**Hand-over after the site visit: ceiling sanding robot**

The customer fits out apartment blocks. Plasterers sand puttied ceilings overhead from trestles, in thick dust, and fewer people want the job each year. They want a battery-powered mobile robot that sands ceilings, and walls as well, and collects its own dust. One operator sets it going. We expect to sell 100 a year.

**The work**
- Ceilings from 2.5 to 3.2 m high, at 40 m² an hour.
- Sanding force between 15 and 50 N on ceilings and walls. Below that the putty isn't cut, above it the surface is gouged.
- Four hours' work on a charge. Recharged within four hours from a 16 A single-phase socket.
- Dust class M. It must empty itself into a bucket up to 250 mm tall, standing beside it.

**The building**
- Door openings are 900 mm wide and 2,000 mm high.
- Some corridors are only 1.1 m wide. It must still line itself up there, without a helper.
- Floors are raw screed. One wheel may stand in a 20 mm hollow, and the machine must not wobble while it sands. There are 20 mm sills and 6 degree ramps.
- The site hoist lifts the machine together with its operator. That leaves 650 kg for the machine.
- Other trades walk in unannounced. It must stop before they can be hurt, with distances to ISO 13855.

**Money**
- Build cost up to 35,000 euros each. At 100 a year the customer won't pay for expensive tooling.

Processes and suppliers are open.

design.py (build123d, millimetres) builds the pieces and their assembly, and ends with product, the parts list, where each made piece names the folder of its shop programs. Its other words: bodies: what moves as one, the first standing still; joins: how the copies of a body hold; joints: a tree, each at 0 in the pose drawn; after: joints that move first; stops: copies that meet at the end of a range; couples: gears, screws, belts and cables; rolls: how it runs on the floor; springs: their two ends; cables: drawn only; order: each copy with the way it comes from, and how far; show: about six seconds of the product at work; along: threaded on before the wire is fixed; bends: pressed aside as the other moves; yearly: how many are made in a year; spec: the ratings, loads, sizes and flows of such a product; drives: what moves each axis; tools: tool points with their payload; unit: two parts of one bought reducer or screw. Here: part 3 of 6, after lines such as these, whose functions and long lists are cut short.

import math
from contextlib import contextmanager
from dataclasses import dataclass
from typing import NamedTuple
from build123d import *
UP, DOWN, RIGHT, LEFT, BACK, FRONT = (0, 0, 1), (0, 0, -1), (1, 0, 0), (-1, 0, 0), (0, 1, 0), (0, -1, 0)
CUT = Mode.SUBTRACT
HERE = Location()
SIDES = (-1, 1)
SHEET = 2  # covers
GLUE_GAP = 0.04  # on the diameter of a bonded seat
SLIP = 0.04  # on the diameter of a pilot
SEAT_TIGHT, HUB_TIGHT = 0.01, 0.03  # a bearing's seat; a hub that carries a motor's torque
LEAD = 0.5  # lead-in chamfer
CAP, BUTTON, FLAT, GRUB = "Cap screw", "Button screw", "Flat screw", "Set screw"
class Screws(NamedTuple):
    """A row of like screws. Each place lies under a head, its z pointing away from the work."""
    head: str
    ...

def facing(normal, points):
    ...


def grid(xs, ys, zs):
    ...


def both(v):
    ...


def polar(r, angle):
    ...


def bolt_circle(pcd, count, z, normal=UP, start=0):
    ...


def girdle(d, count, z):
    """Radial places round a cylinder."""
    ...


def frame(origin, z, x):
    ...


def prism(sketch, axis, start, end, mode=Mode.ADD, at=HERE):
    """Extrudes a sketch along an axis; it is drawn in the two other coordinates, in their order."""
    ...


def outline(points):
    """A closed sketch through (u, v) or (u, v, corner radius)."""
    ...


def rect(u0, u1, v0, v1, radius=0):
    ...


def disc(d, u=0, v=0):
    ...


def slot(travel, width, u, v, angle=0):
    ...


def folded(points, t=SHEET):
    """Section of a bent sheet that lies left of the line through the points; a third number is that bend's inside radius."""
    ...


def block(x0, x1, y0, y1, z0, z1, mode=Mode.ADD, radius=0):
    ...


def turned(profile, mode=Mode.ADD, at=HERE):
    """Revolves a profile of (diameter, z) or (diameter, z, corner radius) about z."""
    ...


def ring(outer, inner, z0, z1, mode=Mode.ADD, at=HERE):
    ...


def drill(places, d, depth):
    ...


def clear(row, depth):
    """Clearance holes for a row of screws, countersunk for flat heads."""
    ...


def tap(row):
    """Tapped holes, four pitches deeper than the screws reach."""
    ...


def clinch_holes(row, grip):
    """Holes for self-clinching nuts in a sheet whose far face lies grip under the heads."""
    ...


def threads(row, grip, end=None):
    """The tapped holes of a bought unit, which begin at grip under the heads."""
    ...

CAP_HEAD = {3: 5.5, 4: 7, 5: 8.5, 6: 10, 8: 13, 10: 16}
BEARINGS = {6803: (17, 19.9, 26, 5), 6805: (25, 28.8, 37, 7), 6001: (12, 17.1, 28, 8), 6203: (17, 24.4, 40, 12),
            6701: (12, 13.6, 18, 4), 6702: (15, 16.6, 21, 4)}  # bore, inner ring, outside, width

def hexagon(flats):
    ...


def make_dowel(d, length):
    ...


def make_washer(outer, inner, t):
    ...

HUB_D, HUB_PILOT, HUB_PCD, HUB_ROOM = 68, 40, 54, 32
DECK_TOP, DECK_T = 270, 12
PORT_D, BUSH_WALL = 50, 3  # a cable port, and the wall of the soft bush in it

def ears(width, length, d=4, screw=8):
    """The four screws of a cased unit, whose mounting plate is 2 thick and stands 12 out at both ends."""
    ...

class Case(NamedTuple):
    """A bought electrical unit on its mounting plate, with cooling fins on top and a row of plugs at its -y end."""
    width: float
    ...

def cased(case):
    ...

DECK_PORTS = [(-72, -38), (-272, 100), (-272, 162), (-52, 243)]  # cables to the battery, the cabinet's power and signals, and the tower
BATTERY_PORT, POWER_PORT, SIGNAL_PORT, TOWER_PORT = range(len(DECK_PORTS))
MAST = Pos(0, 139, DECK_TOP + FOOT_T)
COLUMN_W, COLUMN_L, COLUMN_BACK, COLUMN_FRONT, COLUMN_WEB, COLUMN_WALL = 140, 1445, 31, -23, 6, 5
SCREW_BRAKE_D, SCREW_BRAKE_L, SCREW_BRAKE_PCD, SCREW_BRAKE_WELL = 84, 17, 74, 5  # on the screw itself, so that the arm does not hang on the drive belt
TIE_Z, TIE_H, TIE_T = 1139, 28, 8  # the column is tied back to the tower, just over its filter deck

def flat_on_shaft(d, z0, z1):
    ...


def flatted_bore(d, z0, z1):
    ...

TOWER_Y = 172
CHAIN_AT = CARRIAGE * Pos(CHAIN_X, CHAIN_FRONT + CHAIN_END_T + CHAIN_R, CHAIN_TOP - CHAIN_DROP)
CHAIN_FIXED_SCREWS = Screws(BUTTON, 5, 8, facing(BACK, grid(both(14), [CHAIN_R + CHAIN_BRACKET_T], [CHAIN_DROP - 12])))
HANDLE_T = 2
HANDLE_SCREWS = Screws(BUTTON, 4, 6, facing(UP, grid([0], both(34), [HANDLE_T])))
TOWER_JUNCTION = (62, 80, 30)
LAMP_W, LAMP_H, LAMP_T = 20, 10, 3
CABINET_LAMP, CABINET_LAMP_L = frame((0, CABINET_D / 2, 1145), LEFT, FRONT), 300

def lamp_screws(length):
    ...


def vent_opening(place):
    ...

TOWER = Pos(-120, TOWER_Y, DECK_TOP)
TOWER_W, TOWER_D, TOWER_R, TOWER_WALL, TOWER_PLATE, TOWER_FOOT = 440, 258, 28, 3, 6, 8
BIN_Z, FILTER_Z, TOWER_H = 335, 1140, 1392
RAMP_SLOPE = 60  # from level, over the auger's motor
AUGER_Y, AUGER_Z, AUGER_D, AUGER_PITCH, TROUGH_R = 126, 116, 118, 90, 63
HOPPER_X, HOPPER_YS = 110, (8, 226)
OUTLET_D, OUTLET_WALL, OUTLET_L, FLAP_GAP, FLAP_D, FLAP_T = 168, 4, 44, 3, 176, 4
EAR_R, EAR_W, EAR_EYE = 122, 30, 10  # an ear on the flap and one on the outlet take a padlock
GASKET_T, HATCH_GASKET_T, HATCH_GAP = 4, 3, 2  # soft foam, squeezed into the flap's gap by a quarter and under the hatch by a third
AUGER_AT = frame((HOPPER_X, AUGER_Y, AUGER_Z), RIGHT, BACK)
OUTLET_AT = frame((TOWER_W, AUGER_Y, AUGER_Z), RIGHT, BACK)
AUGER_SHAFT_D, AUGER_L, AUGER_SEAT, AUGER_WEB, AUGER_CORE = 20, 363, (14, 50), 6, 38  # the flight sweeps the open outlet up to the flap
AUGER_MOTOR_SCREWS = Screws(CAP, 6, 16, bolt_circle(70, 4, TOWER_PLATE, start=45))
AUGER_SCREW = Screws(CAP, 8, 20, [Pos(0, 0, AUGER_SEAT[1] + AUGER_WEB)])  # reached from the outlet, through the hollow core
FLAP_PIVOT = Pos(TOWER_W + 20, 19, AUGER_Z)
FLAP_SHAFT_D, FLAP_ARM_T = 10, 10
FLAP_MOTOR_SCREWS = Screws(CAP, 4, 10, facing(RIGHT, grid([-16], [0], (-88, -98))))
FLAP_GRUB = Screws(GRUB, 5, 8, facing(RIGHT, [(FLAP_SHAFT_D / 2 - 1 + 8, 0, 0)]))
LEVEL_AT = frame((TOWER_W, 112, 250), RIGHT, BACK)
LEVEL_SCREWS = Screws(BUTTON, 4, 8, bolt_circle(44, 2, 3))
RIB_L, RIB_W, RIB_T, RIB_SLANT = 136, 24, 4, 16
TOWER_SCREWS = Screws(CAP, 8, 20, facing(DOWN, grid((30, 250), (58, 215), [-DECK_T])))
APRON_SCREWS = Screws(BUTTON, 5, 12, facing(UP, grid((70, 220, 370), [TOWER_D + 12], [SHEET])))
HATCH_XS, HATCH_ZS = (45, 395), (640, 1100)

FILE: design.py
HATCH_FACE, HATCH_SPACER_D = TOWER_D + HATCH_GAP + SHEET, 8
HATCH_PULL = frame((HATCH_XS[0] + 45, HATCH_FACE, 975), BACK, LEFT)
HATCH_SCREWS = Screws(BUTTON, 4, 8, facing(BACK, grid((HATCH_XS[0] + 12, HATCH_XS[1] - 12), [HATCH_FACE], [HATCH_ZS[0] + 12 + k * (HATCH_ZS[1] - HATCH_ZS[0] - 24) / 4 for k in range(5)])
                                           + grid([sum(HATCH_XS) / 2], [HATCH_FACE], (HATCH_ZS[0] + 12, HATCH_ZS[1] - 12))))
TAB_W, TAB_H, TAB_T, TAB_ZS = 26, 30, 5, (FILTER_Z + 75, TOWER_H - 60)
HOOD_TABS = [Pos(x, TOWER_WALL + TAB_W / 2, z) for x in (SHEET, TOWER_W - SHEET - TAB_T) for z in TAB_ZS]
HOOD_SCREWS = Screws(BUTTON, 4, 8, [place for way, x in ((LEFT, 0), (RIGHT, TOWER_W)) for place in facing(way, grid([x], [TOWER_WALL + TAB_W / 2], TAB_ZS))])
TIE_Y = TOWER_Y - MAST.position.Y  # the tower's front, from the mast
BRAKE_NOTCH_XS = [x - TOWER.position.X for x in both(32)]  # the tower stands clear of the lift's brake
TIE_SCREWS = Screws(CAP, 8, 30, facing(BACK, grid(both(57), [TIE_Y + TOWER_WALL + TIE_T], [TIE_Z])))
SHORT_LAMP_L = 120
HOOD_VENT = frame((TOWER_W, 105, 1280), RIGHT, BACK)
HOOD_LAMPS = {"Short lamp": (frame((TOWER_W, 105, 1362), RIGHT, BACK), SHORT_LAMP_L), "Long lamp": (frame((TOWER_W / 2, TOWER_D, 1362), BACK, LEFT), CABINET_LAMP_L)}
FILTER_AT = Pos(150, 130, FILTER_Z)
FILTER_D, FILTER_L, FILTER_FLANGE, BLOWER_FLANGE_D = 150, 380, 4, 200  # the cartridge is screwed in from below, through the hatch
FILTER_NECK, FILTER_NECK_L, FILTER_PITCH, FILTER_THROAT, HOLDER_D = 100, 20, 4, 84, 116  # DIN 405 Rd 100 x 4
PLENUM_H, PLENUM_BORE, BLOWPIPE_D, BLOWPIPE_WALL, BLOWPIPE_R, BLOWPIPE_SOCKET = 34, 164, 16, 1.5, 32, 10  # the clean side
BLOWPIPE_Z = FILTER_FLANGE + PLENUM_H / 2
BLOWER_AT = FILTER_AT * Pos(0, 0, PLENUM_H)
BLOWER_SCREWS = Screws(CAP, 6, 50, bolt_circle(BLOWER_FLANGE_D - 18, 4, 2 * FILTER_FLANGE, start=45))
COMPRESSOR, COMPRESSOR_AT = Case(70, 130, 95, 6, 1), Pos(345, 130, FILTER_Z)
PULSE_VALVE, PULSE_VALVE_AT = Case(40, 50, 60, 0, 1), Pos(278, 130, FILTER_Z)
HOOD_TERMINALS, HOOD_TERMINALS_AT = Case(130, 28, 28, 0, 6), Pos(408, 130, FILTER_Z) * Rot(0, 0, -90)
BLOWPIPE_L = PULSE_VALVE_AT.position.X - PULSE_VALVE.width / 2 + BLOWPIPE_SOCKET - FILTER_AT.position.X
HOSE_D, SPIGOT_D, SPIGOT_WALL, SPIGOT_L = 36, 32, 2, 36
INLET_X, INLET_ZS, INLET_RIM = 400, (1046, 1092), 28  # both spigots stand on one flange, which is bedded in sealant
INLETS = [frame((INLET_X, 0, z), FRONT, RIGHT) for z in INLET_ZS[::-1]]
INLET_SCREWS = Screws(BUTTON, 4, 8, facing(FRONT, grid([INLET_X + x for x in both(INLET_RIM - 7)], [-SHEET], [z + side * (INLET_RIM - 7) for side, z in zip(SIDES, INLET_ZS)])))
CLIPS = [frame((365, 0, z), FRONT, RIGHT) for z in (410, 706, 1000)]
TRUNK_D, HOOD_PORT, HOOD_PORT_D = 28, (365, 0, FILTER_Z + 60), 22
CLIP_T = 1.5
CLIP_SCREWS = Screws(BUTTON, 4, 8, facing(UP, grid(both(26), [0], [CLIP_T])))
TOWER_JUNCTION_AT = frame((TOWER_W - 31, 0, 520), FRONT, RIGHT)
JUNCTION_FLOOR = 4
BOX_GLAND_L, BOX_GLANDS = 14, facing(RIGHT, grid([TOWER_JUNCTION[0] / 2], both(20), [TOWER_JUNCTION[2] / 2]))
TOWER_JUNCTION_SCREWS = Screws(CAP, 4, 10, facing(UP, [(s * (TOWER_JUNCTION[0] / 2 - 9), s * (TOWER_JUNCTION[1] / 2 - 9), JUNCTION_FLOOR) for s in SIDES]))
DUCT_XS, DUCT_ZS = (200, 250), (470, 790)
DUCT_SCREWS = Screws(BUTTON, 4, 8, facing(FRONT, grid([DUCT_XS[1] - 8], [-SHEET], (DUCT_ZS[0] + 12, 667))))
FRONT_NUTS = [(CLIP_SCREWS.at(*CLIPS), CLIP_T + TOWER_WALL), (DUCT_SCREWS, SHEET + TOWER_WALL), (INLET_SCREWS, SHEET + TOWER_WALL),
              (TOWER_JUNCTION_SCREWS.at(TOWER_JUNCTION_AT), JUNCTION_FLOOR + TOWER_WALL)]
HOOD_NUTS = [(lamp_screws(length).at(place), LAMP_T + SHEET) for place, length in HOOD_LAMPS.values()]


def tower_plan():
    return [(0, TOWER_WALL), (TOWER_W, TOWER_WALL), (TOWER_W, TOWER_D, TOWER_R + SHEET), (0, TOWER_D, TOWER_R + SHEET)]


def tower_wrap():
    return [(TOWER_W, TOWER_WALL), (TOWER_W, TOWER_D, TOWER_R), (0, TOWER_D, TOWER_R), (0, TOWER_WALL)]


def make_tower_front():
    with BuildPart() as part:
        prism(rect(0, TOWER_W, 0, TOWER_H), "y", 0, TOWER_WALL)
        block(*BRAKE_NOTCH_XS, 0, TOWER_WALL, 0, TOWER_WALL, CUT)
        drill(INLETS, SPIGOT_D + 1, TOWER_WALL)
        drill(facing(FRONT, [HOOD_PORT]), HOOD_PORT_D, TOWER_WALL)
        clear(TIE_SCREWS.at(TOWER.inverse() * MAST), TIE_T + TOWER_WALL)
        clear(CHAIN_FIXED_SCREWS.at(TOWER.inverse() * CHAIN_AT), TOWER_WALL)
        for row, grip in FRONT_NUTS:
            clinch_holes(row, grip)
    return part.part

def make_tie_plate(y0, y1):
    """The shim between column and tower, and the bar behind the tower's front; in the mast's axes."""
    with BuildPart() as part:
        prism(rect(*both(COLUMN_W / 2), TIE_Z - TIE_H / 2, TIE_Z + TIE_H / 2, 2), "y", y0, y1)
        clear(TIE_SCREWS, TIE_SCREWS.length)
    return part.part


def make_hood_tab():
    with BuildPart() as part:
        block(0, TAB_T, *both(TAB_W / 2), *both(TAB_H / 2))
        drill(facing(LEFT, [(0, 0, 0)]), HOOD_SCREWS.d, TAB_T)
    return part.part


def make_tower_foot():
    with BuildPart() as part:
        block(0, TOWER_W, TOWER_WALL, TOWER_D - TOWER_R - SHEET, 0, TOWER_FOOT)
        block(*BRAKE_NOTCH_XS, -TOWER_FOOT, SCREW_BRAKE_D / 2 - TIE_Y + 4, 0, TOWER_FOOT, CUT, radius=4)
        drill([TOWER.inverse() * Pos(*DECK_PORTS[TOWER_PORT], DECK_TOP + TOWER_FOOT)], PORT_D, TOWER_FOOT)
        tap(TOWER_SCREWS)
    return part.part


def hopper_end(x):
    prism(rect(TOWER_WALL, TOWER_D - TOWER_R - SHEET, TOWER_FOOT, BIN_Z - TOWER_PLATE), "x", x, x + TOWER_PLATE)


def make_hopper_drive_end():
    with BuildPart() as part:
        hopper_end(HOPPER_X)
        ring(AUGER_SHAFT_D + 20.3, 0, 0, TOWER_PLATE, CUT, at=AUGER_AT)
        clear(AUGER_MOTOR_SCREWS.at(AUGER_AT), TOWER_PLATE)
    return part.part


def make_hopper_outlet_end():
    with BuildPart() as part:
        hopper_end(TOWER_W - TOWER_PLATE)
        drill([OUTLET_AT], 2 * TROUGH_R, TOWER_PLATE)
        drill([LEVEL_AT], 24, TOWER_PLATE)
        tap(LEVEL_SCREWS.at(LEVEL_AT))
        tap(FLAP_MOTOR_SCREWS.at(FLAP_PIVOT))
    return part.part


def make_hopper():
    """Two sloping walls and the round trough between them."""
    arcs = []
    with BuildPart() as part:
        with BuildSketch(Plane.YZ.offset(HOPPER_X + TOWER_PLATE)):
            with BuildLine():
                for radius in (TROUGH_R, TROUGH_R + SHEET):
                    feet = [Vector(AUGER_Y, AUGER_Z) + Vector(polar(radius, angle)) for angle in (180 + HOPPER_SLOPES[0], 270, -HOPPER_SLOPES[1])]
                    rims = [foot + Vector(polar(length, angle)) for foot, length, angle in zip(feet[::2], HOPPER_WALLS, (90 + HOPPER_SLOPES[0], 90 - HOPPER_SLOPES[1]))]
                    ThreePointArc(*feet)
                    Line(feet[0], rims[0])
                    Line(feet[2], rims[1])
                    arcs.append(rims)
                for inner, outer in zip(*arcs):
                    Line(inner, outer)
            make_face()
        extrude(amount=TOWER_W - HOPPER_X - 2 * TOWER_PLATE, dir=RIGHT)
    return part.part


HOPPER_SLOPES = (14, 9)  # of the front and the rear wall, from upright
HOPPER_WALLS = [(BIN_Z - TOWER_PLATE - AUGER_Z + TROUGH_R * math.sin(math.radians(a))) / math.cos(math.radians(a)) for a in HOPPER_SLOPES]


def make_bin_floor():
    with BuildPart() as part:
        prism(outline(tower_plan()), "z", BIN_Z - TOWER_PLATE, BIN_Z)
        block(HOPPER_X + 8, TOWER_W - 12, HOPPER_YS[0] + 8, HOPPER_YS[1] - 8, BIN_Z - TOWER_PLATE, BIN_Z, CUT, radius=8)
    return part.part


def make_bin_shell():
    with BuildPart() as part:
        prism(folded(tower_wrap()), "z", BIN_Z, FILTER_Z - TOWER_PLATE)
        prism(rect(HATCH_XS[0] + 26, HATCH_XS[1] - 26, HATCH_ZS[0] + 26, HATCH_ZS[1] - 26, 15), "y", TOWER_D - SHEET, TOWER_D, CUT)
        clinch_holes(HATCH_SCREWS, HATCH_GAP + 2 * SHEET)
    return part.part


def make_bin_ramp():
    """Sheds the dust that falls over the auger's motor."""
    foot, corner = HOPPER_X + 8, TOWER_R + SHEET
    top = BIN_Z + (foot - SHEET) * math.tan(math.radians(RAMP_SLOPE))
    with BuildPart() as part:
        prism(folded([(SHEET, top), (foot, BIN_Z)]), "y", TOWER_WALL, TOWER_D - SHEET)
        prism(rect(0, corner, TOWER_D - corner, TOWER_D) - disc(2 * TOWER_R - 1, corner, TOWER_D - corner), "z", BIN_Z, top + 2 * SHEET, CUT)  # the shell's round corner
    return part.part


def make_filter_deck():
    with BuildPart() as part:
        prism(outline(tower_plan()), "z", FILTER_Z - TOWER_PLATE, FILTER_Z)
        drill([FILTER_AT], HOLDER_D + 1, TOWER_PLATE)
        for row in (BLOWER_SCREWS.at(BLOWER_AT), ears(*COMPRESSOR[:2]).at(COMPRESSOR_AT), ears(*PULSE_VALVE[:2]).at(PULSE_VALVE_AT), ears(*HOOD_TERMINALS[:2]).at(HOOD_TERMINALS_AT)):
            tap(row)
    return part.part


def make_hatch():
    with BuildPart() as part:
        prism(rect(*HATCH_XS, *HATCH_ZS, 10), "y", HATCH_FACE - SHEET, HATCH_FACE)
        clear(HATCH_SCREWS, SHEET)
        clinch_holes(HANDLE_SCREWS.at(HATCH_PULL), HANDLE_T + SHEET)
    return part.part


def make_hatch_gasket():
    with BuildPart() as part:
        prism(rect(*HATCH_XS, *HATCH_ZS, 10), "y", TOWER_D, TOWER_D + HATCH_GASKET_T)
        prism(rect(HATCH_XS[0] + 26, HATCH_XS[1] - 26, HATCH_ZS[0] + 26, HATCH_ZS[1] - 26, 15), "y", TOWER_D, TOWER_D + HATCH_GASKET_T, CUT)
        drill(HATCH_SCREWS.places, HATCH_SPACER_D + 0.4, HATCH_GAP + SHEET)
    return part.part


def make_hood_shell():
    with BuildPart() as part:
        prism(folded(tower_wrap()), "z", FILTER_Z, TOWER_H)
        clear(HOOD_SCREWS, SHEET)
        vent_opening(HOOD_VENT)
        with BuildSketch(Plane.XZ.offset(-TOWER_D)):  # the blower's exhaust
            with Locations((TOWER_W / 2, 1262)):
                with GridLocations(88, 18, 4, 7):
                    SlotOverall(52, 7)
        extrude(amount=SHEET, mode=CUT)
        for row, grip in HOOD_NUTS:
            clinch_holes(row, grip)
        drill([place for place, _ in HOOD_LAMPS.values()], 8, SHEET)
    return part.part


def make_hood_top():
    with BuildPart() as part:
        prism(outline([(x, 0, 1) if y == TOWER_WALL else (x, y, *r) for x, y, *r in tower_plan()]), "z", TOWER_H, TOWER_H + TOWER_WALL)
    return part.part


def make_apron():
    """Closes the tower's foot at the rear; its window shows the hopper."""
    y, flange = TOWER_D - TOWER_R - SHEET - 14, (TOWER_R + 20, TOWER_W - TOWER_R - 20)
    with BuildPart() as part:
        prism(folded([(TOWER_W + SHEET + 0.5, y), (TOWER_W + SHEET + 0.5, TOWER_D, TOWER_R), (TOWER_R, TOWER_D)]), "z", 2 * SHEET, BIN_Z - TOWER_PLATE - 1)
        block(0, TOWER_R, TOWER_D - SHEET, TOWER_D, 2 * SHEET, BIN_Z - TOWER_PLATE - 1)
        prism(folded([(TOWER_D - SHEET, 14), (TOWER_D - SHEET, 0), (TOWER_D + 20, 0)]), "x", *flange)
        prism(rect(*flange, 160, 300, 8), "y", TOWER_D - SHEET, TOWER_D, CUT)
        clear(APRON_SCREWS, SHEET)
    return part.part


def make_outlet():
    with BuildPart() as part:
        ring(OUTLET_D, OUTLET_D - 2 * OUTLET_WALL, 0, OUTLET_L)
    return part.part


def make_hopper_rib():
    with BuildPart() as part:
        prism(outline([(0, 0), (RIB_W, 0, 2), (RIB_W, RIB_L - RIB_W, 6), (6, RIB_L), (0, RIB_L)]), "y", *both(RIB_T / 2))
    return part.part


def padlock_ear():
    with BuildSketch() as sketch:
        add(outline([(0, -EAR_W / 2), (EAR_R, -EAR_W / 2, 10), (EAR_R, EAR_W / 2, 10), (0, EAR_W / 2)]))
        Circle(OUTLET_D / 2, mode=CUT)
        with Locations((EAR_R - EAR_W / 2, 0)):
            Circle(EAR_EYE / 2, mode=CUT)
    return sketch.sketch


def make_outlet_ear():
    with BuildPart() as part:
        prism(padlock_ear(), "z", OUTLET_L - GASKET_T - FLAP_T, OUTLET_L - GASKET_T)
    return part.part


def make_flap():
    face = OUTLET_L + FLAP_GAP
    with BuildPart() as part:
        ring(FLAP_D, 0, face, face + FLAP_T)
        prism(padlock_ear(), "z", face, face + FLAP_T)
    return part.part


def make_flap_gasket():
    with BuildPart() as part:
        ring(FLAP_D - 2, OUTLET_D - 24, OUTLET_L + FLAP_GAP - GASKET_T, OUTLET_L + FLAP_GAP)
    return part.part


def make_flap_arm():
    """Origin on the pivot."""
    face, rim = TOWER_W + OUTLET_L + FLAP_GAP + FLAP_T - FLAP_PIVOT.position.X, AUGER_Y - FLAP_D / 2 - FLAP_PIVOT.position.Y
    with BuildPart() as part:
        prism(outline([(-12, -12, 10), (12, -12), (12, 5), (face + 5, 5, 4), (face + 5, rim + 40, 2), (face, rim + 40), (face, rim - 4), (-12, rim - 4, 8)]), "z", *both(FLAP_ARM_T / 2))
        drill([Pos(0, 0, FLAP_ARM_T / 2)], FLAP_SHAFT_D, FLAP_ARM_T)
        drill(FLAP_GRUB.places, FLAP_GRUB.d, FLAP_GRUB.length + 2)
    return part.part


def make_flap_motor():
    with BuildPart() as part:
        block(-20, 16, -15, 15, -80, -FLAP_ARM_T / 2 - 2, radius=5)
        block(-20, -16, -12, 12, -105, -80)
        ring(FLAP_SHAFT_D + 0.06, 0, -40, 0, CUT)
        clear(FLAP_MOTOR_SCREWS, 4)
    return part.part


def make_flap_shaft():
    with BuildPart() as part:
        ring(FLAP_SHAFT_D - 0.02, 0, -39.95, FLAP_ARM_T / 2 + 2)
        flat_on_shaft(FLAP_SHAFT_D, -FLAP_ARM_T / 2, FLAP_ARM_T)
    return part.part


def make_auger_motor():
    with BuildPart() as part:
        block(-45, 45, -45, 45, -72, 0, radius=10)
        prism(disc(62, 22, -38), "y", 45, 165)
        ring(AUGER_SHAFT_D + 20, 0, 0, TOWER_PLATE)
        ring(AUGER_SHAFT_D + 0.06, 0, -50, TOWER_PLATE, CUT)
        tap(AUGER_MOTOR_SCREWS)
    return part.part


def make_auger_shaft():
    with BuildPart() as part:
        ring(AUGER_SHAFT_D - 0.02, 0, -49.95, AUGER_SEAT[1])
        flat_on_shaft(AUGER_SHAFT_D, *AUGER_SEAT)
        tap(AUGER_SCREW)
    return part.part


def make_auger():
    core, start = AUGER_CORE, 42
    with BuildPart() as part:
        with BuildLine():
            path = Helix(AUGER_PITCH, AUGER_L - start - 6, AUGER_D / 4, center=(0, 0, start))
        with BuildSketch(Plane.XZ):
            with Locations((core / 2 - 2, start)):
                Rectangle(AUGER_D / 2 - core / 2 + 2, 3, align=Align.MIN)
        sweep(path=path, is_frenet=True)
        ring(core, 0, AUGER_SEAT[0] + 1, AUGER_L, at=Rot(0, 0, 200))
        ring(HUB_ROOM, 0, AUGER_SEAT[1] + AUGER_WEB, AUGER_L, CUT)
        flatted_bore(AUGER_SHAFT_D, *AUGER_SEAT)
        clear(AUGER_SCREW, AUGER_WEB)
    return part.part


def make_level_switch():
    with BuildPart() as part:
        turned([(0, -40), (23, -40), (23, 0), (56, 0), (56, 3), (34, 3), (34, 22, 4), (0, 22)])
        clear(LEVEL_SCREWS, 3)
    return part.part


def make_filter():
    """Origin at the top of its threaded neck."""
    with BuildPart() as part:
        with BuildSketch(Plane.XY.offset(-FILTER_L)):
            Polygon(*[polar(FILTER_D / 2 - 1 - 14 * (k % 2), 7.5 * k) for k in range(48)], align=None)
        extrude(amount=FILTER_L - FILTER_NECK_L)
        for z in (-FILTER_L, -FILTER_NECK_L - FILTER_FLANGE):
            ring(FILTER_D, 0, z, z + FILTER_FLANGE)
        ring(FILTER_NECK, 0, -FILTER_NECK_L, 0)
        ring(FILTER_THROAT, 0, FILTER_FLANGE - FILTER_L, 0, CUT)
    return part.part


def filter_thread(male):
    return [{"male": male, "d": FILTER_NECK, "pitch": FILTER_PITCH, "from": (0, 0, 0), "to": (0, 0, -FILTER_NECK_L)}]


def make_filter_holder():
    with BuildPart() as part:
        turned([(FILTER_NECK, -FILTER_NECK_L), (HOLDER_D, -FILTER_NECK_L), (HOLDER_D, 0), (BLOWER_FLANGE_D, 0), (BLOWER_FLANGE_D, FILTER_FLANGE), (FILTER_NECK, FILTER_FLANGE)])
        clear(BLOWER_SCREWS, 2 * FILTER_FLANGE)
    return part.part


def make_plenum():
    with BuildPart() as part:
        ring(BLOWER_FLANGE_D, PLENUM_BORE, FILTER_FLANGE, FILTER_FLANGE + PLENUM_H, at=Rot(0, 0, 180))
        drill(facing(RIGHT, [(BLOWER_FLANGE_D / 2, 0, BLOWPIPE_Z)]), BLOWPIPE_D + 0.2, BLOWER_FLANGE_D / 2)
        clear(BLOWER_SCREWS.at(Pos(0, 0, PLENUM_H)), BLOWER_SCREWS.length)
    return part.part


def make_blowpipe():
    """From the pulse valve into the plenum, where it turns down into the cartridge's throat."""
    with BuildPart() as part:
        with BuildLine(Plane.XZ) as path:
            FilletPolyline((BLOWPIPE_L, BLOWPIPE_Z), (0, BLOWPIPE_Z), (0, BLOWPIPE_Z - 2 * BLOWPIPE_R), radius=BLOWPIPE_R)
        with BuildSketch(Plane((BLOWPIPE_L, 0, BLOWPIPE_Z), z_dir=LEFT)):
            Circle(BLOWPIPE_D / 2)
            Circle(BLOWPIPE_D / 2 - BLOWPIPE_WALL, mode=CUT)
        sweep(path=path.line)
    return part.part


def make_pulse_valve():
    with BuildPart() as part:
        cased(PULSE_VALVE)
        drill(facing(LEFT, [(-PULSE_VALVE.width / 2, 0, BLOWPIPE_Z)]), BLOWPIPE_D + 0.1, BLOWPIPE_SOCKET + 1)  # push-in outlet
    return part.part


def make_blower():
    z = FILTER_FLANGE
    with BuildPart() as part:
        turned([(60, z), (BLOWER_FLANGE_D, z), (BLOWER_FLANGE_D, 2 * z), (150, 2 * z), (150, 50), (160, 50), (160, 125, 14), (110, 125), (110, 205, 8), (0, 205), (0, 45), (60, 45)])
        prism(disc(48, 0, 88), "y", 60, 112)
        prism(disc(42, 0, 88), "y", 70, 112, CUT)
        clear(BLOWER_SCREWS, z)
    return part.part


def make_inlet_spigot():
    with BuildPart() as part:
        ring(SPIGOT_D, SPIGOT_D - 2 * SPIGOT_WALL, -TOWER_WALL, SPIGOT_L)
    return part.part


def make_inlet_flange():
    with BuildPart() as part:
        prism(rect(INLET_X - INLET_RIM, INLET_X + INLET_RIM, INLET_ZS[0] - INLET_RIM, INLET_ZS[1] + INLET_RIM, 4), "y", -SHEET, 0)
        drill([inlet * Pos(0, 0, SHEET) for inlet in INLETS], SPIGOT_D + 0.3, SHEET)
        clear(INLET_SCREWS, SHEET)
    return part.part


def make_hose_cuff():
    """Origin at the spigot's tip, where the hose begins."""
    with BuildPart() as part:
        ring(HOSE_D + 3, SPIGOT_D, -28, 0)
        ring(HOSE_D + 5, SPIGOT_D, -20, -11)
        prism(disc(8, HOSE_D / 2 + 4, -15.5), "y", -9, 9)
    return part.part


def make_trunk_clip():
    half, high = TRUNK_D / 2 + 1, TRUNK_D + 4
    with BuildPart() as part:
        prism(folded([(-33, 0), (-half, 0), (-half, high, 9), (half, high, 9), (half, 0), (33, 0)], CLIP_T), "y", -7, 7)
        clear(CLIP_SCREWS, CLIP_T)
    return part.part


def make_service_strip():
    with BuildPart() as part:
        prism(rect(*DUCT_XS, *DUCT_ZS, 2), "y", -SHEET, 0)
        clear(DUCT_SCREWS, SHEET)
    return part.part


# ================================================================ arm joints (z along the joint from its output face to its cap, x toward the neck)


@dataclass(frozen=True)
class Joint:
    size: int  # of the strain wave gear
    barrel: float  # housing: outside, cast inside, length, the neck's height, and its face from the axis
    room: float
    length: float
    neck_z: float
    neck_x: float
    neck: float  # the neck's machined band, the spigot that it takes, and its radial screws
    spigot: float
    girdle: int
    girdle_screw: int
    window: float
    gear: float  # gear: outside, output ring, rear face, the two bolt circles, their screws
    output: float
    gear_z: float
    gear_pcd: float
    output_pcd: float
    bolt: int
    bolts: int
    gear_screw: int
    stator: float  # motor: outside, rotor's outside, length
    rotor: float
    stack: float
    cup: float
    bearing: int
    seat: float  # rotor shaft: under the wave generator, the brake's hub and the encoder's; its bore
    shaft_bore: float
    tube_bearing: int
    brake: float
    brake_l: float
    brake_pcd: float
    cap_z: float

    @property
    def journal(self):
        return BEARINGS[self.bearing][0]

    @property
    def tube(self):
        return BEARINGS[self.tube_bearing][0]

    @property
    def bearing_seat(self):  # bore and depth
        return BEARINGS[self.bearing][2] - SEAT_TIGHT, BEARINGS[self.bearing][3]

    @property
    def keeper(self):  # outside of the front bearing's retainer
        return BEARINGS[self.bearing][2] + 2 * KEEPER_RIM

    @property
    def shaft(self):
        return round(BEARINGS[self.bearing][1] - 0.6)

    @property
    def shield_z(self):  # rear face of the front bearing shield
        return self.gear_z + BEARINGS[self.bearing][3] + 2

    @property
    def shoulder_z(self):  # the housing's ledge
        return self.shield_z + CUP_FLANGE

    @property
    def floor_z(self):  # inside of the motor cup's end wall
        return self.shoulder_z + 1 + self.stack + 4

    @property
    def brake_z(self):
        return self.floor_z + BEARINGS[self.bearing][3] + 2 * WAVE_ROOM

    @property
    def board_z(self):
        return self.brake_z + self.brake_l + BOARD_STAND

    @property
    def lane(self):  # radius at which the leads pass the motor and the board
        return max(self.room / 2 - 3, BOARD_D / 2 + 1.8)

    @property
    def notch(self):  # middle radius and width of the arc by which the motor's leads pass the ledge
        width = 16 if self.size > 25 else 12
        return self.cup / 2 + LEAD_ROOM - width / 2, width


SPIGOT, HUB_T, OUTER_RING_Z, CUP_FLANGE, LEDGE_T, MOUTH_GAP, CAST_BAND, CAST_FILLET = 12, 8, 12, 4, 10, 1, 3, 3
WAVE_ROOM, WAVE_T, WAVE_SQUEEZE, SEAT_PLAY = 1.5, 0.3, 0.3, 0.02  # the rotor's bearings have C3 clearance; the rear one slides in its seat against a wave washer
KEEPER_T, KEEPER_RIM, KEEPER_NIP = 2, 8, 0.2  # the front bearing takes the wave generator's thrust both ways: it stands proud of its seat, and a screwed retainer clamps it
ROTOR_SPACER_L, ROTOR_SPACER_PLAY = 6, 0.2  # between that bearing's inner ring and the wave generator
LIP_GRIP = 0.6  # of the dust seal's lip, on the diameter of the hub's collar
BOARD_D, BOARD_BORE, BOARD_T, BOARD_PCD, BOARD_STAND = 72, 17, 1.6, 60, 14
ENCODER_D, ENCODER_T, ENCODER_R, ENCODER_CHIP, ENCODER_AIR = 34.5, 1.5, 13.5, 0.9, 0.4  # two-track nonius rings with poles of 1.5, read from this radius across this gap
ENCODER_GAP = ENCODER_CHIP + ENCODER_AIR
ENCODER_Z, SHAFT_END = BOARD_STAND - ENCODER_GAP - ENCODER_T, 6.5  # over the brake
PLUG_R, NECK_PLUG, MOTOR_PLUG, HUB_PLUG, BRAKE_PLUG = 27, 0, 120, 240, 328  # where the leads meet the board
BOARD_TURN, BOARD_HOLE = Rot(0, 0, MOTOR_PLUG - 90), 3.2
PHASE_R, PHASE_PITCH, PHASE_HOLE, LEAD_HOLE = 31, 7.2, 3, 4.5  # the motor's three leads are soldered in; each leaves the cup by its own hole, in a sleeve
PHASE_STEP = math.degrees(math.atan2(PHASE_PITCH, PHASE_R))
PHASES = [Rot(0, 0, MOTOR_PLUG + k * PHASE_STEP) for k in (-1, 0, 1)]
LEAD_ROOM = 5  # over the cup, in the notch of the housing's ledge
CAP_WALL, CAP_LIP, CAP_POST, CAP_SEAT = 2.5, 3, 8, 5
LARGE = Joint(32, 156, 144, 166, 88, 92, 140, 126, 8, 16, 44, 142, 110, 50, 132, 100, 5, 8, 60, 104, 70, 48, 112, 6805, 23, 18, 6702, 86, 20, 72, 192)
MEDIUM = Joint(25, 122, 110, 140, 66, 75, 110, 98, 8, 12, 34, 110, 85, 42, 102, 77, 4, 8, 50, 85, 56, 36, 91, 6805, 23, 18, 6702, 86, 20, 72, 170)
SMALL = Joint(17, 90, 80, 114, 58, 58, 82, 72, 6, 10, 28, 80, 60, 34, 74, 54, 3, 6, 40, 60, 38, 26, 65, 6803, 16, 13, 6701, 66, 16, 48, 143)
UPPER_ARM, FOREARM, SHOULDER_HEIGHT, FLANGE_L = 615, 571, 185, 45
WAIST_ANGLE = 3  # J1, the shoulder raised from level
SHOULDER_ANGLE, FOREARM_ANGLE = 45, 166  # from the forward level, upward
ELBOW_Z, ELBOW_L, ELBOW_NECK_X, ELBOW_WALL, ELBOW_CAP = 58, 104, 71, 7, 14
REDUCER_L, UPPER_TUBE, FORE_TUBE = 70, (100, 88), (75, 63)
ARM_BASE_D, ARM_BASE_T, ARM_BASE_PCD, ARM_BASE_PORT = 190, 14, 170, 20
ARM_BASE_L = SHOULDER_HEIGHT - LARGE.neck_z
ARM_BASE = frame((0, 0, 0), FRONT, LEFT)  # on the carriage
ARM_BASE_SCREWS = Screws(CAP, 8, 25, bolt_circle(ARM_BASE_PCD, 4, ARM_BASE_T, start=45))
ARM_DOWELS = bolt_circle(ARM_BASE_PCD, 2, ARM_BASE_T)
DOWEL_SLOT = 2  # the first dowel places the base; the second clocks it, in a radial slot with this travel
FLANGE_BOSS, FLANGE_PCD, FLANGE_RECESS, FLANGE_DOWEL = 63, 50, 31.5, 6  # ISO 9409-1-50-4-M6
DOWEL_L, LIGHT_H = 12, 12
DIAMOND_SHANK, DIAMOND_D, DIAMOND_LAND, DIAMOND_WAIST = 7, 5.99, 1.5, 4.5  # the tool flange's diamond pin, head 6 g6
UPPER_TUBE_L = UPPER_ARM - LARGE.neck_x - REDUCER_L - MEDIUM.neck_x
FORE_TUBE_L = FOREARM - ELBOW_NECK_X - SMALL.neck_x
FLIP = Rot(180, 0, 0)


def girdle_screws(j):
    """Round a socket whose face is z = 0 and whose spigot comes from +z."""
    return Screws(FLAT, 4, j.girdle_screw, girdle(j.neck - 0.6, j.girdle, -SPIGOT / 2))


def gear_screws(j):
    """These and the output's screws carry the torque by friction: class 12.9, M5 at 9 N m, M4 at 4.5 and M3 at 2, on degreased faces."""
    return Screws(CAP, j.bolt, j.gear_screw, bolt_circle(j.gear_pcd, j.bolts, OUTER_RING_Z, DOWN, MOTOR_PLUG + 180 / j.bolts))


def output_screws(j):
    return Screws(CAP, j.bolt, 16, bolt_circle(j.output_pcd, 2 * j.bolts, 0, DOWN, 90 / j.bolts))


def keeper_screws(j):
    """From the retainer's underside."""
    return Screws(BUTTON, 3, 8, bolt_circle(j.keeper - KEEPER_RIM, 3, KEEPER_T))


def brake_screws(j):
    return Screws(CAP, 3, j.brake_l + (5 if j.brake_l == 20 else 4), bolt_circle(j.brake_pcd, 3, j.brake_z + j.brake_l, start=0))


def encoder_grub(j):
    return Screws(GRUB, 3, 4, [Rot(0, 0, 90) * place for place in facing(RIGHT, [(j.seat / 2 + 4, 0, (SHAFT_END + LEAD) / 2)])])


def board_posts(z):
    return bolt_circle(BOARD_PCD, 3, z, start=60)


def cap_screws(j):
    return Screws(CAP, 3, 12, board_posts(j.board_z + BOARD_T + CAP_SEAT))


def neck_of(x, z):
    return frame((x, 0, z), RIGHT, UP)


def socket(j, at):
    """Bores a socket for size j's spigot into a face, and countersinks its screws."""
    turned([(0, 0), (j.spigot + 2 * LEAD, 0), (j.spigot, -LEAD), (j.spigot, -SPIGOT - 0.5), (0, -SPIGOT - 0.5)], CUT, at)
    clear(girdle_screws(j).at(at), (j.neck - j.spigot) / 2 + 1)


def spigot_profile(j):
    return [(j.spigot - SLIP - 2 * LEAD, -SPIGOT), (j.spigot - SLIP, LEAD - SPIGOT), (j.spigot - SLIP, 0)]


def neck_root(body, barrel, neck, z):
    """The edges along which a neck at height z meets its barrel."""
    def on_both(p):
        return abs(math.hypot(p.X, p.Y) - barrel / 2) < 0.01 and abs(math.hypot(p.Y, p.Z - z) - neck / 2) < 0.01

    return [edge for edge in body.edges() if on_both(edge.position_at(0.3))]


def cast_body(j, barrel, z0, z1, x, z):
    """A solid barrel with size j's hollow neck, blended as cast."""
    with BuildPart() as hollow:
        ring(j.spigot - 4, 0, -x, 0, at=neck_of(x, z))
        ring(barrel, 0, z0, z1, CUT, at=Rot(0, 0, 180))
        fillet(neck_root(hollow, barrel, j.spigot - 4, z), CAST_FILLET)
    with BuildPart() as part:
        ring(barrel, 0, z0, z1, at=Rot(0, 0, 180))
        ring(j.neck + CAST_BAND, 0, -x, 0, at=neck_of(x, z))
        fillet(neck_root(part, barrel, j.neck + CAST_BAND, z), CAST_FILLET)
        add(hollow.part, mode=CUT)
    return part.part


def machine_neck(j, x, z):
    ring(j.neck + 2 * CAST_BAND, j.neck, -SPIGOT, 0, CUT, at=neck_of(x, z))
    socket(j, neck_of(x, z))


def housing_inside(j):
    top = j.shoulder_z + LEDGE_T
    return [(j.room + 2, j.length), (j.room + 2, j.length - CAP_LIP - 1), (j.room, j.length - CAP_LIP - 1), (j.room, top), (j.cup + 2, top), (j.cup + 2, j.shoulder_z),
            (j.gear, j.shoulder_z), (j.gear, MOUTH_GAP + LEAD), (j.gear + 2 * LEAD, MOUTH_GAP)]


def window_z(j):
    return j.shoulder_z + LEDGE_T + 2 + j.window / 2


def ledge_notch(j):
    """Cast in, so that the motor goes through the ledge with its leads on."""
    radius, width = j.notch
    with BuildSketch() as sketch:
        SlotArc(Edge.make_circle(radius, start_angle=MOTOR_PLUG - PHASE_STEP, end_angle=MOTOR_PLUG + PHASE_STEP), width)
    return sketch.sketch


def make_housing(j):
    with BuildPart() as part:
        add(cast_body(j, j.barrel, MOUTH_GAP, j.length, j.neck_x, j.neck_z))
        turned([(0, MOUTH_GAP), (0, j.length), *housing_inside(j)], CUT)
        ring(j.window, 0, -j.barrel / 4, 0, CUT, at=neck_of(j.barrel / 2 + 1, window_z(j)))  # cable way
        prism(ledge_notch(j), "z", j.shoulder_z, j.shoulder_z + LEDGE_T, CUT)
        machine_neck(j, j.neck_x, j.neck_z)
        drill([place * Pos(0, 0, OUTER_RING_Z - j.shoulder_z) for place in gear_screws(j).places], j.bolt, LEDGE_T)
    return part.part


def make_output_hub(j):
    collar, recess, pilot = j.spigot + 3, j.output_pcd + CAP_HEAD[j.bolt] + 1, j.output_pcd - 2 * j.bolt - 4 - SLIP
    with BuildPart() as part:
        turned([(recess, -SPIGOT), *spigot_profile(j), (collar, 0), (collar, HUB_T - 2.5 - 2 * LEAD), (collar - 2 * LEAD, HUB_T - 2.5), (j.output, HUB_T - 2.5), (j.output, HUB_T), (pilot, HUB_T),
                (pilot, HUB_T + 2 - LEAD), (pilot - 2 * LEAD, HUB_T + 2), (j.tube + GLUE_GAP, HUB_T + 2), (j.tube + GLUE_GAP, 2), (j.tube - 2, 2), (j.tube - 2, LEAD), (j.tube - 2 + 2 * LEAD, 0), (recess, 0)])
        clear(output_screws(j), HUB_T)
        drill(girdle_screws(j).places, 4, (j.neck - recess) / 2 + 1)
    return part.part


def make_cable_tube(j):
    """Turns with the output, carries the output encoder's ring and shields the cables from the rotor; its far end runs in a bearing."""
    with BuildPart() as part:
        ring(j.tube, j.tube - 2, 2, j.board_z + 11)
    return part.part


def make_dust_seal(j):
    with BuildPart() as part:
        turned([(j.gear + 0.3, MOUTH_GAP + LEAD), (j.gear + 0.3, HUB_T - 2.5), (j.spigot + 4.5, HUB_T - 2.5), (j.spigot + 3 - LIP_GRIP, 3), (j.spigot + 3, MOUTH_GAP + LEAD)])
    return part.part


def make_gear_ring(j):
    """The crossed-roller bearing's outer ring with the flexspline screwed to it."""
    spline, rib = j.output_pcd - 2 * j.bolt - 4, (OUTER_RING_Z + j.gear_z - 4) / 2
    with BuildPart() as part:
        turned([(j.gear - SLIP, OUTER_RING_Z), (j.gear - SLIP, j.gear_z), (spline - 2.2, j.gear_z), (spline - 2.2, HUB_T + 3), (spline - 0.2, HUB_T + 3), (spline - 0.2, j.gear_z - 2),
                (j.output + 0.1, j.gear_z - 2), (j.output + 0.1, rib + 3.05), (j.output + 6.2, rib), (j.output + 0.1, rib - 3.05), (j.output + 0.1, OUTER_RING_Z)])
        clear(gear_screws(j), j.gear_z)
    return part.part


def make_gear_output(j):
    """The circular spline, which is also the bearing's inner ring."""
    spline, rib = j.output_pcd - 2 * j.bolt - 4, (OUTER_RING_Z + j.gear_z - 4) / 2
    with BuildPart() as part:
        turned([(spline, HUB_T), (j.output, HUB_T), (j.output, rib - 3), (j.output + 6, rib), (j.output, rib + 3), (j.output, j.gear_z - 3), (spline, j.gear_z - 3)])
        tap(output_screws(j))
    return part.part


def make_wave_generator(j):
    cam, z = j.output_pcd - 2 * j.bolt - 6.4, HUB_T + 4
    with BuildPart() as part:
        turned([(j.seat - HUB_TIGHT, z), (cam, z), (cam, z + j.size / 2.5), (j.journal + 10, z + j.size / 2.5), (j.journal + 10, j.gear_z - 4), (j.seat - HUB_TIGHT, j.gear_z - 4)])
    return part.part


def make_bearing_shield(j):
    outside, width = j.bearing_seat
    seat, d, mouth = j.shield_z - width, j.gear - SLIP, j.shield_z - KEEPER_NIP
    with BuildPart() as part:
        turned([(outside - 3, j.gear_z), (d, j.gear_z), (d, j.shield_z - LEAD), (d - 2 * LEAD, j.shield_z), (j.keeper + 3, j.shield_z), (j.keeper + 2, mouth),
                (outside + 2 * LEAD, mouth), (outside, mouth - LEAD), (outside, seat), (outside - 3, seat)])
        clear(gear_screws(j), j.shoulder_z)
        drill(keeper_screws(j).at(Pos(0, 0, j.shield_z)).places, keeper_screws(j).d, j.shield_z)
    return part.part


def make_bearing_retainer(j):
    """Bears on the outer ring only."""
    with BuildPart() as part:
        ring(j.keeper, BEARINGS[j.bearing][2] - 3, 0, KEEPER_T)
        clear(keeper_screws(j), KEEPER_T)
    return part.part


def make_rotor_spacer(j):
    return make_washer(j.shaft, j.journal + ROTOR_SPACER_PLAY, ROTOR_SPACER_L)


def make_motor_cup(j):
    _, _, outside, width = BEARINGS[j.bearing]
    bore, stop, seat, seat_z = j.stator + GLUE_GAP, j.floor_z - 4, outside + SEAT_PLAY, j.floor_z + width + WAVE_ROOM
    with BuildPart() as part:
        turned([(bore + 2 * LEAD, j.shield_z), (j.gear - SLIP, j.shield_z), (j.gear - SLIP, j.shoulder_z), (j.cup, j.shoulder_z), (j.cup, j.brake_z - LEAD), (j.cup - 2 * LEAD, j.brake_z),
                (outside - 5, j.brake_z), (outside - 5, seat_z), (seat, seat_z), (seat, j.floor_z + LEAD), (seat + 2 * LEAD, j.floor_z),
                (j.stator - 3, j.floor_z), (j.stator - 3, stop), (bore, stop), (bore, j.shield_z + LEAD)])
        clear(gear_screws(j), j.shoulder_z)
        drill(brake_screws(j).places, 3, j.brake_z + j.brake_l - j.floor_z)
        drill([phase * Pos(j.cup / 2, 0, j.floor_z - 2.5) * Rot(0, 90, 0) for phase in PHASES], LEAD_HOLE, 8)
    return part.part


def make_wave_washer(j):
    """Three waves; origin on the bearing's outer ring."""
    outside, crest = BEARINGS[j.bearing][2] - 0.6, WAVE_ROOM + WAVE_SQUEEZE - WAVE_T
    half = outside / 4
    wave = folded([(-half - 1, 0), (-half, 0), (-1, crest), (1, crest), (half, 0), (half + 1, 0)], WAVE_T)
    with BuildPart() as part:
        ring(outside + 2, 0, 0, WAVE_T)
        for turn in (Rot(0, 0, 120 * k) for k in range(3)):
            prism(rect(half, outside, *both(half + 1)), "z", 0, WAVE_T, CUT, at=turn)
            prism(wave, "x", half, outside / 2 + 1, at=turn)
        ring(outside, outside - 5, 0, 2 * WAVE_ROOM, Mode.INTERSECT)
    return part.part


def make_stator(j):
    z0, z1 = j.shoulder_z + 1, j.floor_z - 4
    with BuildPart() as part:
        turned([(j.rotor + 1, z0), (j.stator, z0), (j.stator, z1), (j.stator - 8, z1), (j.stator - 8, z1 + 2), (j.rotor + 1, z1 + 2)])
    return part.part


def make_rotor(j):
    z0, z1, hub = j.shoulder_z + 1, j.floor_z - 4, j.shaft + GLUE_GAP
    with BuildPart() as part:
        turned([(hub, z0), (j.rotor, z0), (j.rotor, z1), (j.rotor - 8, z1), (j.rotor - 8, z0 + 5), (hub + 5, z0 + 5), (hub + 5, z1), (hub, z1)])
    return part.part


def make_rotor_shaft(j):
    """The brake's hub is pressed up to the rear journal's end; the front journal ends short, so that the wave generator is pressed up to the spacer."""
    z0, z1, d, front, rear = HUB_T + 4, j.brake_z + j.brake_l + SHAFT_END, j.journal + SEAT_TIGHT, j.gear_z - 3, j.brake_z + 1
    with BuildPart() as part:
        turned([(j.shaft_bore, z0), (j.seat - 2 * LEAD, z0), (j.seat, z0 + LEAD), (j.seat, front), (d, front), (d, j.shield_z), (j.shaft, j.shield_z), (j.shaft, j.floor_z), (d, j.floor_z),
                (d, rear), (j.seat, rear), (j.seat, z1 - LEAD), (j.seat - 2 * LEAD, z1), (j.shaft_bore, z1)])
    return part.part

def make_brake(j):
    """Spring-applied; origin on its mounting face."""
    with BuildPart() as part:
        ring(j.brake, j.journal + 8.5, 0, j.brake_l)
        ring(j.brake_pcd - 7, 0, 2, 6, CUT)
        clear(brake_screws(j).at(Pos(0, 0, -j.brake_z)), j.brake_l)
        drill(board_posts(j.brake_l), 3, 7)
    return part.part


def brake_threads(j):
    return threads(Screws(CAP, 3, 5, board_posts(j.brake_l)), 0)


def make_brake_disc(j):
    with BuildPart() as part:
        ring(j.journal + 8, j.seat - HUB_TIGHT, 1, j.brake_l - 4)
        ring(j.brake_pcd - 8, j.journal + 2, 2.2, 5.8)
    return part.part


def make_encoder_hub(j):
    """On the rotor shaft's end; holds the motor's encoder ring and the cable tube's bearing. Origin on top of the brake."""
    _, _, outside, width = BEARINGS[j.tube_bearing]
    seat, boss, rim, floor = outside - SEAT_TIGHT, j.seat + 9, ENCODER_D + 2, ENCODER_Z - width
    with BuildPart() as part:
        turned([(j.seat + SEAT_PLAY, LEAD), (boss, LEAD), (boss, ENCODER_Z - 2), (rim, ENCODER_Z - 2), (rim, ENCODER_Z + 1), (ENCODER_D + GLUE_GAP, ENCODER_Z + 1), (ENCODER_D + GLUE_GAP, ENCODER_Z),
                (seat, ENCODER_Z), (seat, floor), (j.tube + 3, floor), (j.tube + 3, SHAFT_END), (j.seat + SEAT_PLAY, SHAFT_END)])
        drill([place * Pos(0, 0, 1) for place in encoder_grub(j).places], encoder_grub(j).d, 7)
    return part.part


def make_motor_encoder_ring(j):
    return make_washer(ENCODER_D, j.tube + 4, ENCODER_T)


def make_output_encoder_ring(j):
    with BuildPart() as part:
        ring(ENCODER_D, 0, 0, ENCODER_T)
        ring(j.tube + 5, 0, 0, 4)
        prism(hexagon(j.tube + 7), "z", 3, 8)
        ring(j.tube, 0, 0, 8, CUT)
    return part.part


def make_joint_board():
    with BuildPart() as part:
        ring(BOARD_D, BOARD_BORE, 0, BOARD_T)
        drill([BOARD_TURN.inverse() * post for post in board_posts(BOARD_T)], BOARD_HOLE, BOARD_T)
        drill(facing(UP, grid((-PHASE_PITCH, 0, PHASE_PITCH), [PHASE_R], [BOARD_T])), PHASE_HOLE, BOARD_T)
    return part.part


def cap_shell(d, bore, z0, z1):
    """A domed cap with a lip that enters the bore."""
    edge, w = min(d / 9, z1 - z0 - 6), CAP_WALL
    turned([(0, z1), (d, z1 - 2, edge), (d, z0), (bore - 0.5, z0), (bore - 0.5, z0 - CAP_LIP), (bore - 0.5 - 2 * w, z0 - CAP_LIP), (bore - 0.5 - 2 * w, z0 + w), (d - 2 * w, z0 + w + 1),
            (d - 2 * w, z1 - 2 - w, edge - w - 1), (0, z1 - w)])


def make_joint_cap(j):
    board = j.board_z + BOARD_T
    with BuildPart() as part:
        cap_shell(j.barrel, j.room + 2, j.length, j.cap_z)
        for angle, half in ((NECK_PLUG, 7), (MOTOR_PLUG, round(j.lane / 3.4))):  # the lip is notched for the leads
            prism(rect(0, j.room / 2 + 1, -half, half) & disc(j.room + 2), "z", j.length - CAP_LIP, j.length + 2 * CAP_WALL, CUT, at=Rot(0, 0, angle))
        for post in board_posts(0):
            ring(CAP_POST + 1, 0, board + 2, j.cap_z - CAP_WALL, at=post)
            ring(CAP_POST - 1, 0, board, board + 2, at=post)
        drill(board_posts(j.cap_z), 6.2, j.cap_z - board - CAP_SEAT)
        clear(cap_screws(j), CAP_SEAT)
    return part.part


# ---------------------------------------------------------------- links


def make_arm_base():
    j = LARGE
    with BuildPart() as part:
        turned([(j.spigot - 4, 0), (ARM_BASE_D, 0), (ARM_BASE_D, ARM_BASE_T - 1), (ARM_BASE_D - 2, ARM_BASE_T), (j.barrel - 6, ARM_BASE_T), (j.barrel - 6, ARM_BASE_L - 24), (j.neck, ARM_BASE_L - 16),
                (j.neck, ARM_BASE_L), (j.spigot - 4, ARM_BASE_L)])
        socket(j, Pos(0, 0, ARM_BASE_L))
        clear(ARM_BASE_SCREWS, ARM_BASE_T)
        drill(ARM_DOWELS[:1], FLANGE_DOWEL, ARM_BASE_T)
        prism(slot(DOWEL_SLOT, FLANGE_DOWEL + SLIP, -ARM_BASE_PCD / 2, 0), "z", 0, ARM_BASE_T, CUT)
        drill([ARM_PORT], ARM_BASE_PORT, 20)
    return part.part


ARM_PORT = frame((0, LARGE.barrel / 2 - 3, 42), BACK, RIGHT)  # on the base's underside


def make_arm_socket():
    with BuildPart() as part:
        prism(hexagon(24), "z", 0, 5)
        turned([(0, -14), (ARM_BASE_PORT, -14), (ARM_BASE_PORT, 5), (23, 5), (23, 20), (17, 28), (0, 28)])
    return part.part


def make_reducer():
    """From the shoulder's neck to the upper arm's tube."""
    bore = MEDIUM.spigot - 4
    with BuildPart() as part:
        turned([(LARGE.spigot - 18, -SPIGOT), *spigot_profile(LARGE), (LARGE.neck, 0), (LARGE.neck, 6), (MEDIUM.neck, REDUCER_L - 20), (MEDIUM.neck, REDUCER_L), (bore, REDUCER_L),
                (bore, REDUCER_L - 22), (LARGE.spigot - 18, 8)])
        socket(MEDIUM, Pos(0, 0, REDUCER_L))
        drill(girdle_screws(LARGE).places, 4, 18)
    return part.part


def make_link_tube(j, outside, inside, length):
    end = [(inside, -SPIGOT), *spigot_profile(j), (outside, 0)]
    with BuildPart() as part:
        turned(end + [(d, length - z) for d, z in end[::-1]])
        drill(girdle_screws(j).at(HERE, Pos(0, 0, length) * FLIP).places, 4, (j.neck - inside) / 2 + 1)
    return part.part


ELBOW_D = MEDIUM.neck + CAST_BAND
ELBOW_ROOM = ELBOW_D - 2 * ELBOW_WALL - 5


def make_elbow():
    """Takes the third joint's output at z = 0 and the forearm's tube at its neck."""
    with BuildPart() as part:
        add(cast_body(SMALL, ELBOW_D, 0, ELBOW_L, ELBOW_NECK_X, ELBOW_Z))
        ring(ELBOW_D + 1, MEDIUM.neck, 0, SPIGOT, CUT)
        turned([(0, 0), (0, ELBOW_L), (MEDIUM.spigot, ELBOW_L), (MEDIUM.spigot, ELBOW_L - CAP_LIP - 1), (ELBOW_ROOM, ELBOW_L - CAP_LIP - 1), (ELBOW_ROOM, 0)], CUT)
        ring(MEDIUM.window + 10, 0, -ELBOW_D / 4, 0, CUT, at=neck_of(ELBOW_D / 2 + 1, ELBOW_Z))
        machine_neck(SMALL, ELBOW_NECK_X, ELBOW_Z)
        socket(MEDIUM, FLIP)
    return part.part


def make_elbow_cap():
    with BuildPart() as part:
        cap_shell(ELBOW_D, MEDIUM.spigot, ELBOW_L, ELBOW_L + ELBOW_CAP)
    return part.part


def make_tool_flange():
    """Takes the sixth joint's output at z = 0."""
    j, step = SMALL, FLANGE_L - LIGHT_H - 3
    with BuildPart() as part:
        turned([(j.spigot - 4, 0), (j.neck, 0), (j.neck, step), (FLANGE_BOSS, step), (FLANGE_BOSS, FLANGE_L - LEAD), (FLANGE_BOSS - 2 * LEAD, FLANGE_L), (FLANGE_RECESS + 2 * LEAD, FLANGE_L),
                (FLANGE_RECESS, FLANGE_L - LEAD), (FLANGE_RECESS, FLANGE_L - 6), (20, FLANGE_L - 6), (20, step - 6), (j.spigot - 4, step - 6)])
        socket(j, FLIP)
        drill(bolt_circle(FLANGE_PCD, 4, FLANGE_L, start=45), 6, FLANGE_L - step + 6)
        drill([Pos(FLANGE_PCD / 2, 0, FLANGE_L)], FLANGE_DOWEL, 8)
        drill(facing(BACK, [(0, j.neck / 2, 21)]), 5.5, 10)  # the light ring's lead
    return part.part


def make_diamond_pin():
    """Clocks the force sensor, which the recess centres: its head is relieved along x, the line to the flange's axis, and bears on two lands."""
    land, waist, r = DIAMOND_LAND / 2, DIAMOND_WAIST / 2, FLANGE_DOWEL / 2
    diamond = outline([(waist, 0), (land, r), (-land, r), (-waist, 0), (-land, -r), (land, -r)]) & disc(DIAMOND_D)
    with BuildPart() as part:
        add(make_dowel(FLANGE_DOWEL, DOWEL_L))
        prism(disc(2 * FLANGE_DOWEL) - diamond, "z", DIAMOND_SHANK, DOWEL_L, CUT)
    return part.part


def make_light_ring():
    with BuildPart() as part:
        turned([(FLANGE_BOSS + 0.1, 0), (SMALL.neck + 4, 0, 2), (SMALL.neck + 4, LIGHT_H, 4), (FLANGE_BOSS + 0.1, LIGHT_H)])
    return part.part


# ---------------------------------------------------------------- sleeve (x along the link from its first joint, y along that joint toward its cap)

CLOTH, CUFF_GRIP, DROOP_FROM, FORE_DROOP = 2.5, 0.4, 60, 0.4
# rows: x, y from, y to, half height, fullness, depth of the folds
UPPER_SLEEVE = [(-104, -40, 55, 22, 2.5, 1), (-92, -78, 96, 58, 3, 3), (-62, -96, 116, 88, 4, 4), (0, -98, 124, 104, 4.5, 5), (62, -97, 120, 96, 4, 6), (115, -86, 104, 88, 2.6, 6),
                (165, -70, 80, 74, 2.1, 3), (215, -63, 92, 80, 2.2, 6), (300, -62, 94, 80, 2.2, 7), (345, -60, 72, 66, 2, 4), (400, -62, 92, 80, 2.2, 7), (490, -63, 92, 78, 2.3, 6),
                (560, -64, 112, 76, 5, 2), (615, -65, 113, 84, 6, 1), (662, -65, 112, 70, 6, 1), (688, -64, 104, 42, 5, 0.5), (697, -52, 86, 12, 3, 0)]
FORE_SLEEVE = [(-82, -46, 50, 12, 3, 0), (-74, -56, 68, 40, 5, 0.5), (-48, -57, 80, 68, 6, 1), (0, -57, 86, 82, 6, 1), (55, -56, 84, 72, 4.5, 2), (130, -54, 74, 64, 2.3, 4),
               (215, -52, 58, 52, 2, 3), (290, -54, 68, 62, 2.1, 6), (380, -50, 54, 50, 2, 3), (460, -54, 88, 60, 2.3, 5), (530, -56, 128, 60, 3.4, 3), (571, -56, 140, 64, 4.2, 3),
               (608, -56, 130, 52, 4, 2), (626, -44, 106, 28, 3, 1), (632, -14, 80, 10, 2.5, 0)]


def sleeve_body(rows, inset, droop):
    """A closed bag through the rows, with slanting folds; what is loose beyond the caps droops at this slope."""
    sections, count, around = [], 40, 54
    steps = [math.hypot(b[0] - a[0], b[3] - a[3]) for a, b in zip(rows, rows[1:])]
    for i in range(count):
        run, k = i * sum(steps) / (count - 1), 0
        while k < len(steps) - 1 and run > steps[k]:
            run, k = run - steps[k], k + 1
        x, y0, y1, high, n, fold = (a + (b - a) * run / steps[k] for a, b in zip(rows[k], rows[k + 1]))
        points = []
        for angle in (2 * math.pi * m / around for m in range(around)):
            c, s = math.cos(angle), math.sin(angle)
            reach = (abs(c) ** n + abs(s) ** n) ** (-1 / n)
            wave = fold * min(1, 1.15 + c) * (0.75 * math.sin(11 * angle + x / 45 + 2.4 * math.sin(x / 62)) + 0.3 * math.sin(6 * angle - x / 40)) - inset
            y = (y0 + y1) / 2 + c * (reach * (y1 - y0) / 2 + wave)
            points.append((x + inset * (rows[k + 1][3] - rows[k][3]) / steps[k], y, s * (reach * high + wave) + droop * max(0, y - DROOP_FROM)))
        sections.append(Wire([Edge.make_spline(points, periodic=True, parameters=list(range(around + 1)))]))
    return Solid.make_loft(sections)


def make_sleeve(rows, cuffs, droop=0):
    with BuildPart() as part:
        add(sleeve_body(rows, 0, droop))
        add(sleeve_body(rows, CLOTH, droop), mode=CUT)
        for x, d in cuffs:
            prism(disc(d - CUFF_GRIP, x, 0), "y", -150, 0, CUT)
    return part.part


# ================================================================ sanding head (z from the tool flange toward the work)

SENSOR_D, SENSOR_H, SENSOR_PCD = 76, 25, 62  # force sensor
SLIDE_D, SLIDE_T, GUIDE_PCD, GUIDE_D, STOP_SLEEVE = 140, 8, 108, 10, (12.5, 10.1)
FLOAT_IN, FLOAT_OUT = 25, 15  # from where the springs just carry the upright head; facing a wall it stands at the outer stop
SPRING_WIRE, SPRING_D, SPRING_COILS, SPRING_L, SPRING_FREE = 1.2, 16, 12, 50, 78  # the head floats at a sanding force of 21 to 41 N, on ceilings and on walls
BUSH_D, BUSH_L = 19, 55  # ball bushing LM10LUU
SEAT_T, STOP_T, FLOAT_T, PILLAR_D = 2, 1.5, 12, 12
SPRING_Z = SENSOR_H + SLIDE_T
BUSH_Z = SPRING_Z + SPRING_L + SEAT_T
BUSH_TOP = BUSH_Z + BUSH_L
GUIDE_TOP = BUSH_TOP + FLOAT_OUT
FLOAT_Z = BUSH_Z + 32
SHROUD_Z, SHROUD_D, SHROUD_H, SHROUD_T, SHROUD_R = 238, 300, 58, 3, 6
BRUSH_D, WORK_Z = 328, SHROUD_Z + 98
SPINDLE_D, SPINDLE_L, SPINDLE_PILOT, SPINDLE_PCD, SPINDLE_SHAFT = 80, 96, 50, 66, 14
PAD_D, PAD_Z, PAD_T, PAD_HUB_Z = 280, SHROUD_Z + 62, 13, SHROUD_Z + 28
PAD_BOSS_D, PAD_BOSS_H, DISC_WEB = 24, 3, 4  # the retainer seats on the boss and squeezes the disc's web by a quarter
DRIVE_PIN_D, DRIVE_PIN_H, DRIVE_PINS = 12, 10, bolt_circle(230, 4, PAD_Z + PAD_T, start=22.5)  # they turn the disc and keep its holes over the pad's
PORT_R, PORT_ANGLES, PORT_L = 112, (195, 220), 42
RANGER_ANGLES, RANGER_R, RANGER = (62, 150), 168, (36, 68, 72)
SENSOR_SCREWS = Screws(CAP, 6, 22, bolt_circle(FLANGE_PCD, 4, 10, start=45))
SLIDE_SCREWS = Screws(CAP, 5, 16, bolt_circle(SENSOR_PCD, 4, SPRING_Z))
GUIDES = bolt_circle(GUIDE_PCD, 3, 0, start=30)
PILLARS = bolt_circle(GUIDE_PCD, 3, 0, start=90)
GUIDE_FOOT_SCREW = Screws(CAP, 5, 16, facing(DOWN, [(0, 0, SENSOR_H)]))
GUIDE_TOP_SCREW = Screws(CAP, 5, 12, [Pos(0, 0, GUIDE_TOP + STOP_T)])
PILLAR_FOOT_SCREW = Screws(CAP, 5, 20, facing(DOWN, [(0, 0, FLOAT_Z)]))
PILLAR_TOP_SCREW = Screws(BUTTON, 5, 12, [Pos(0, 0, SHROUD_Z + SHROUD_T)])
SPINDLE_SCREWS = Screws(BUTTON, 5, 12, bolt_circle(SPINDLE_PCD, 4, SHROUD_Z + SHROUD_T, start=45))
RETAINER_T = 3
RETAINER_Z = PAD_Z + PAD_T + PAD_BOSS_H
PAD_SCREW = Screws(CAP, 6, 16, [Pos(0, 0, RETAINER_Z + RETAINER_T)])
PORTS = [Pos(*polar(PORT_R, angle), SHROUD_Z) for angle in PORT_ANGLES]
RANGERS = [Rot(0, 0, angle) for angle in RANGER_ANGLES]
RANGER_FOOT_SCREWS = Screws(CAP, 4, 12, facing(DOWN, grid([118], both(18), [SHROUD_Z - SHROUD_T])))
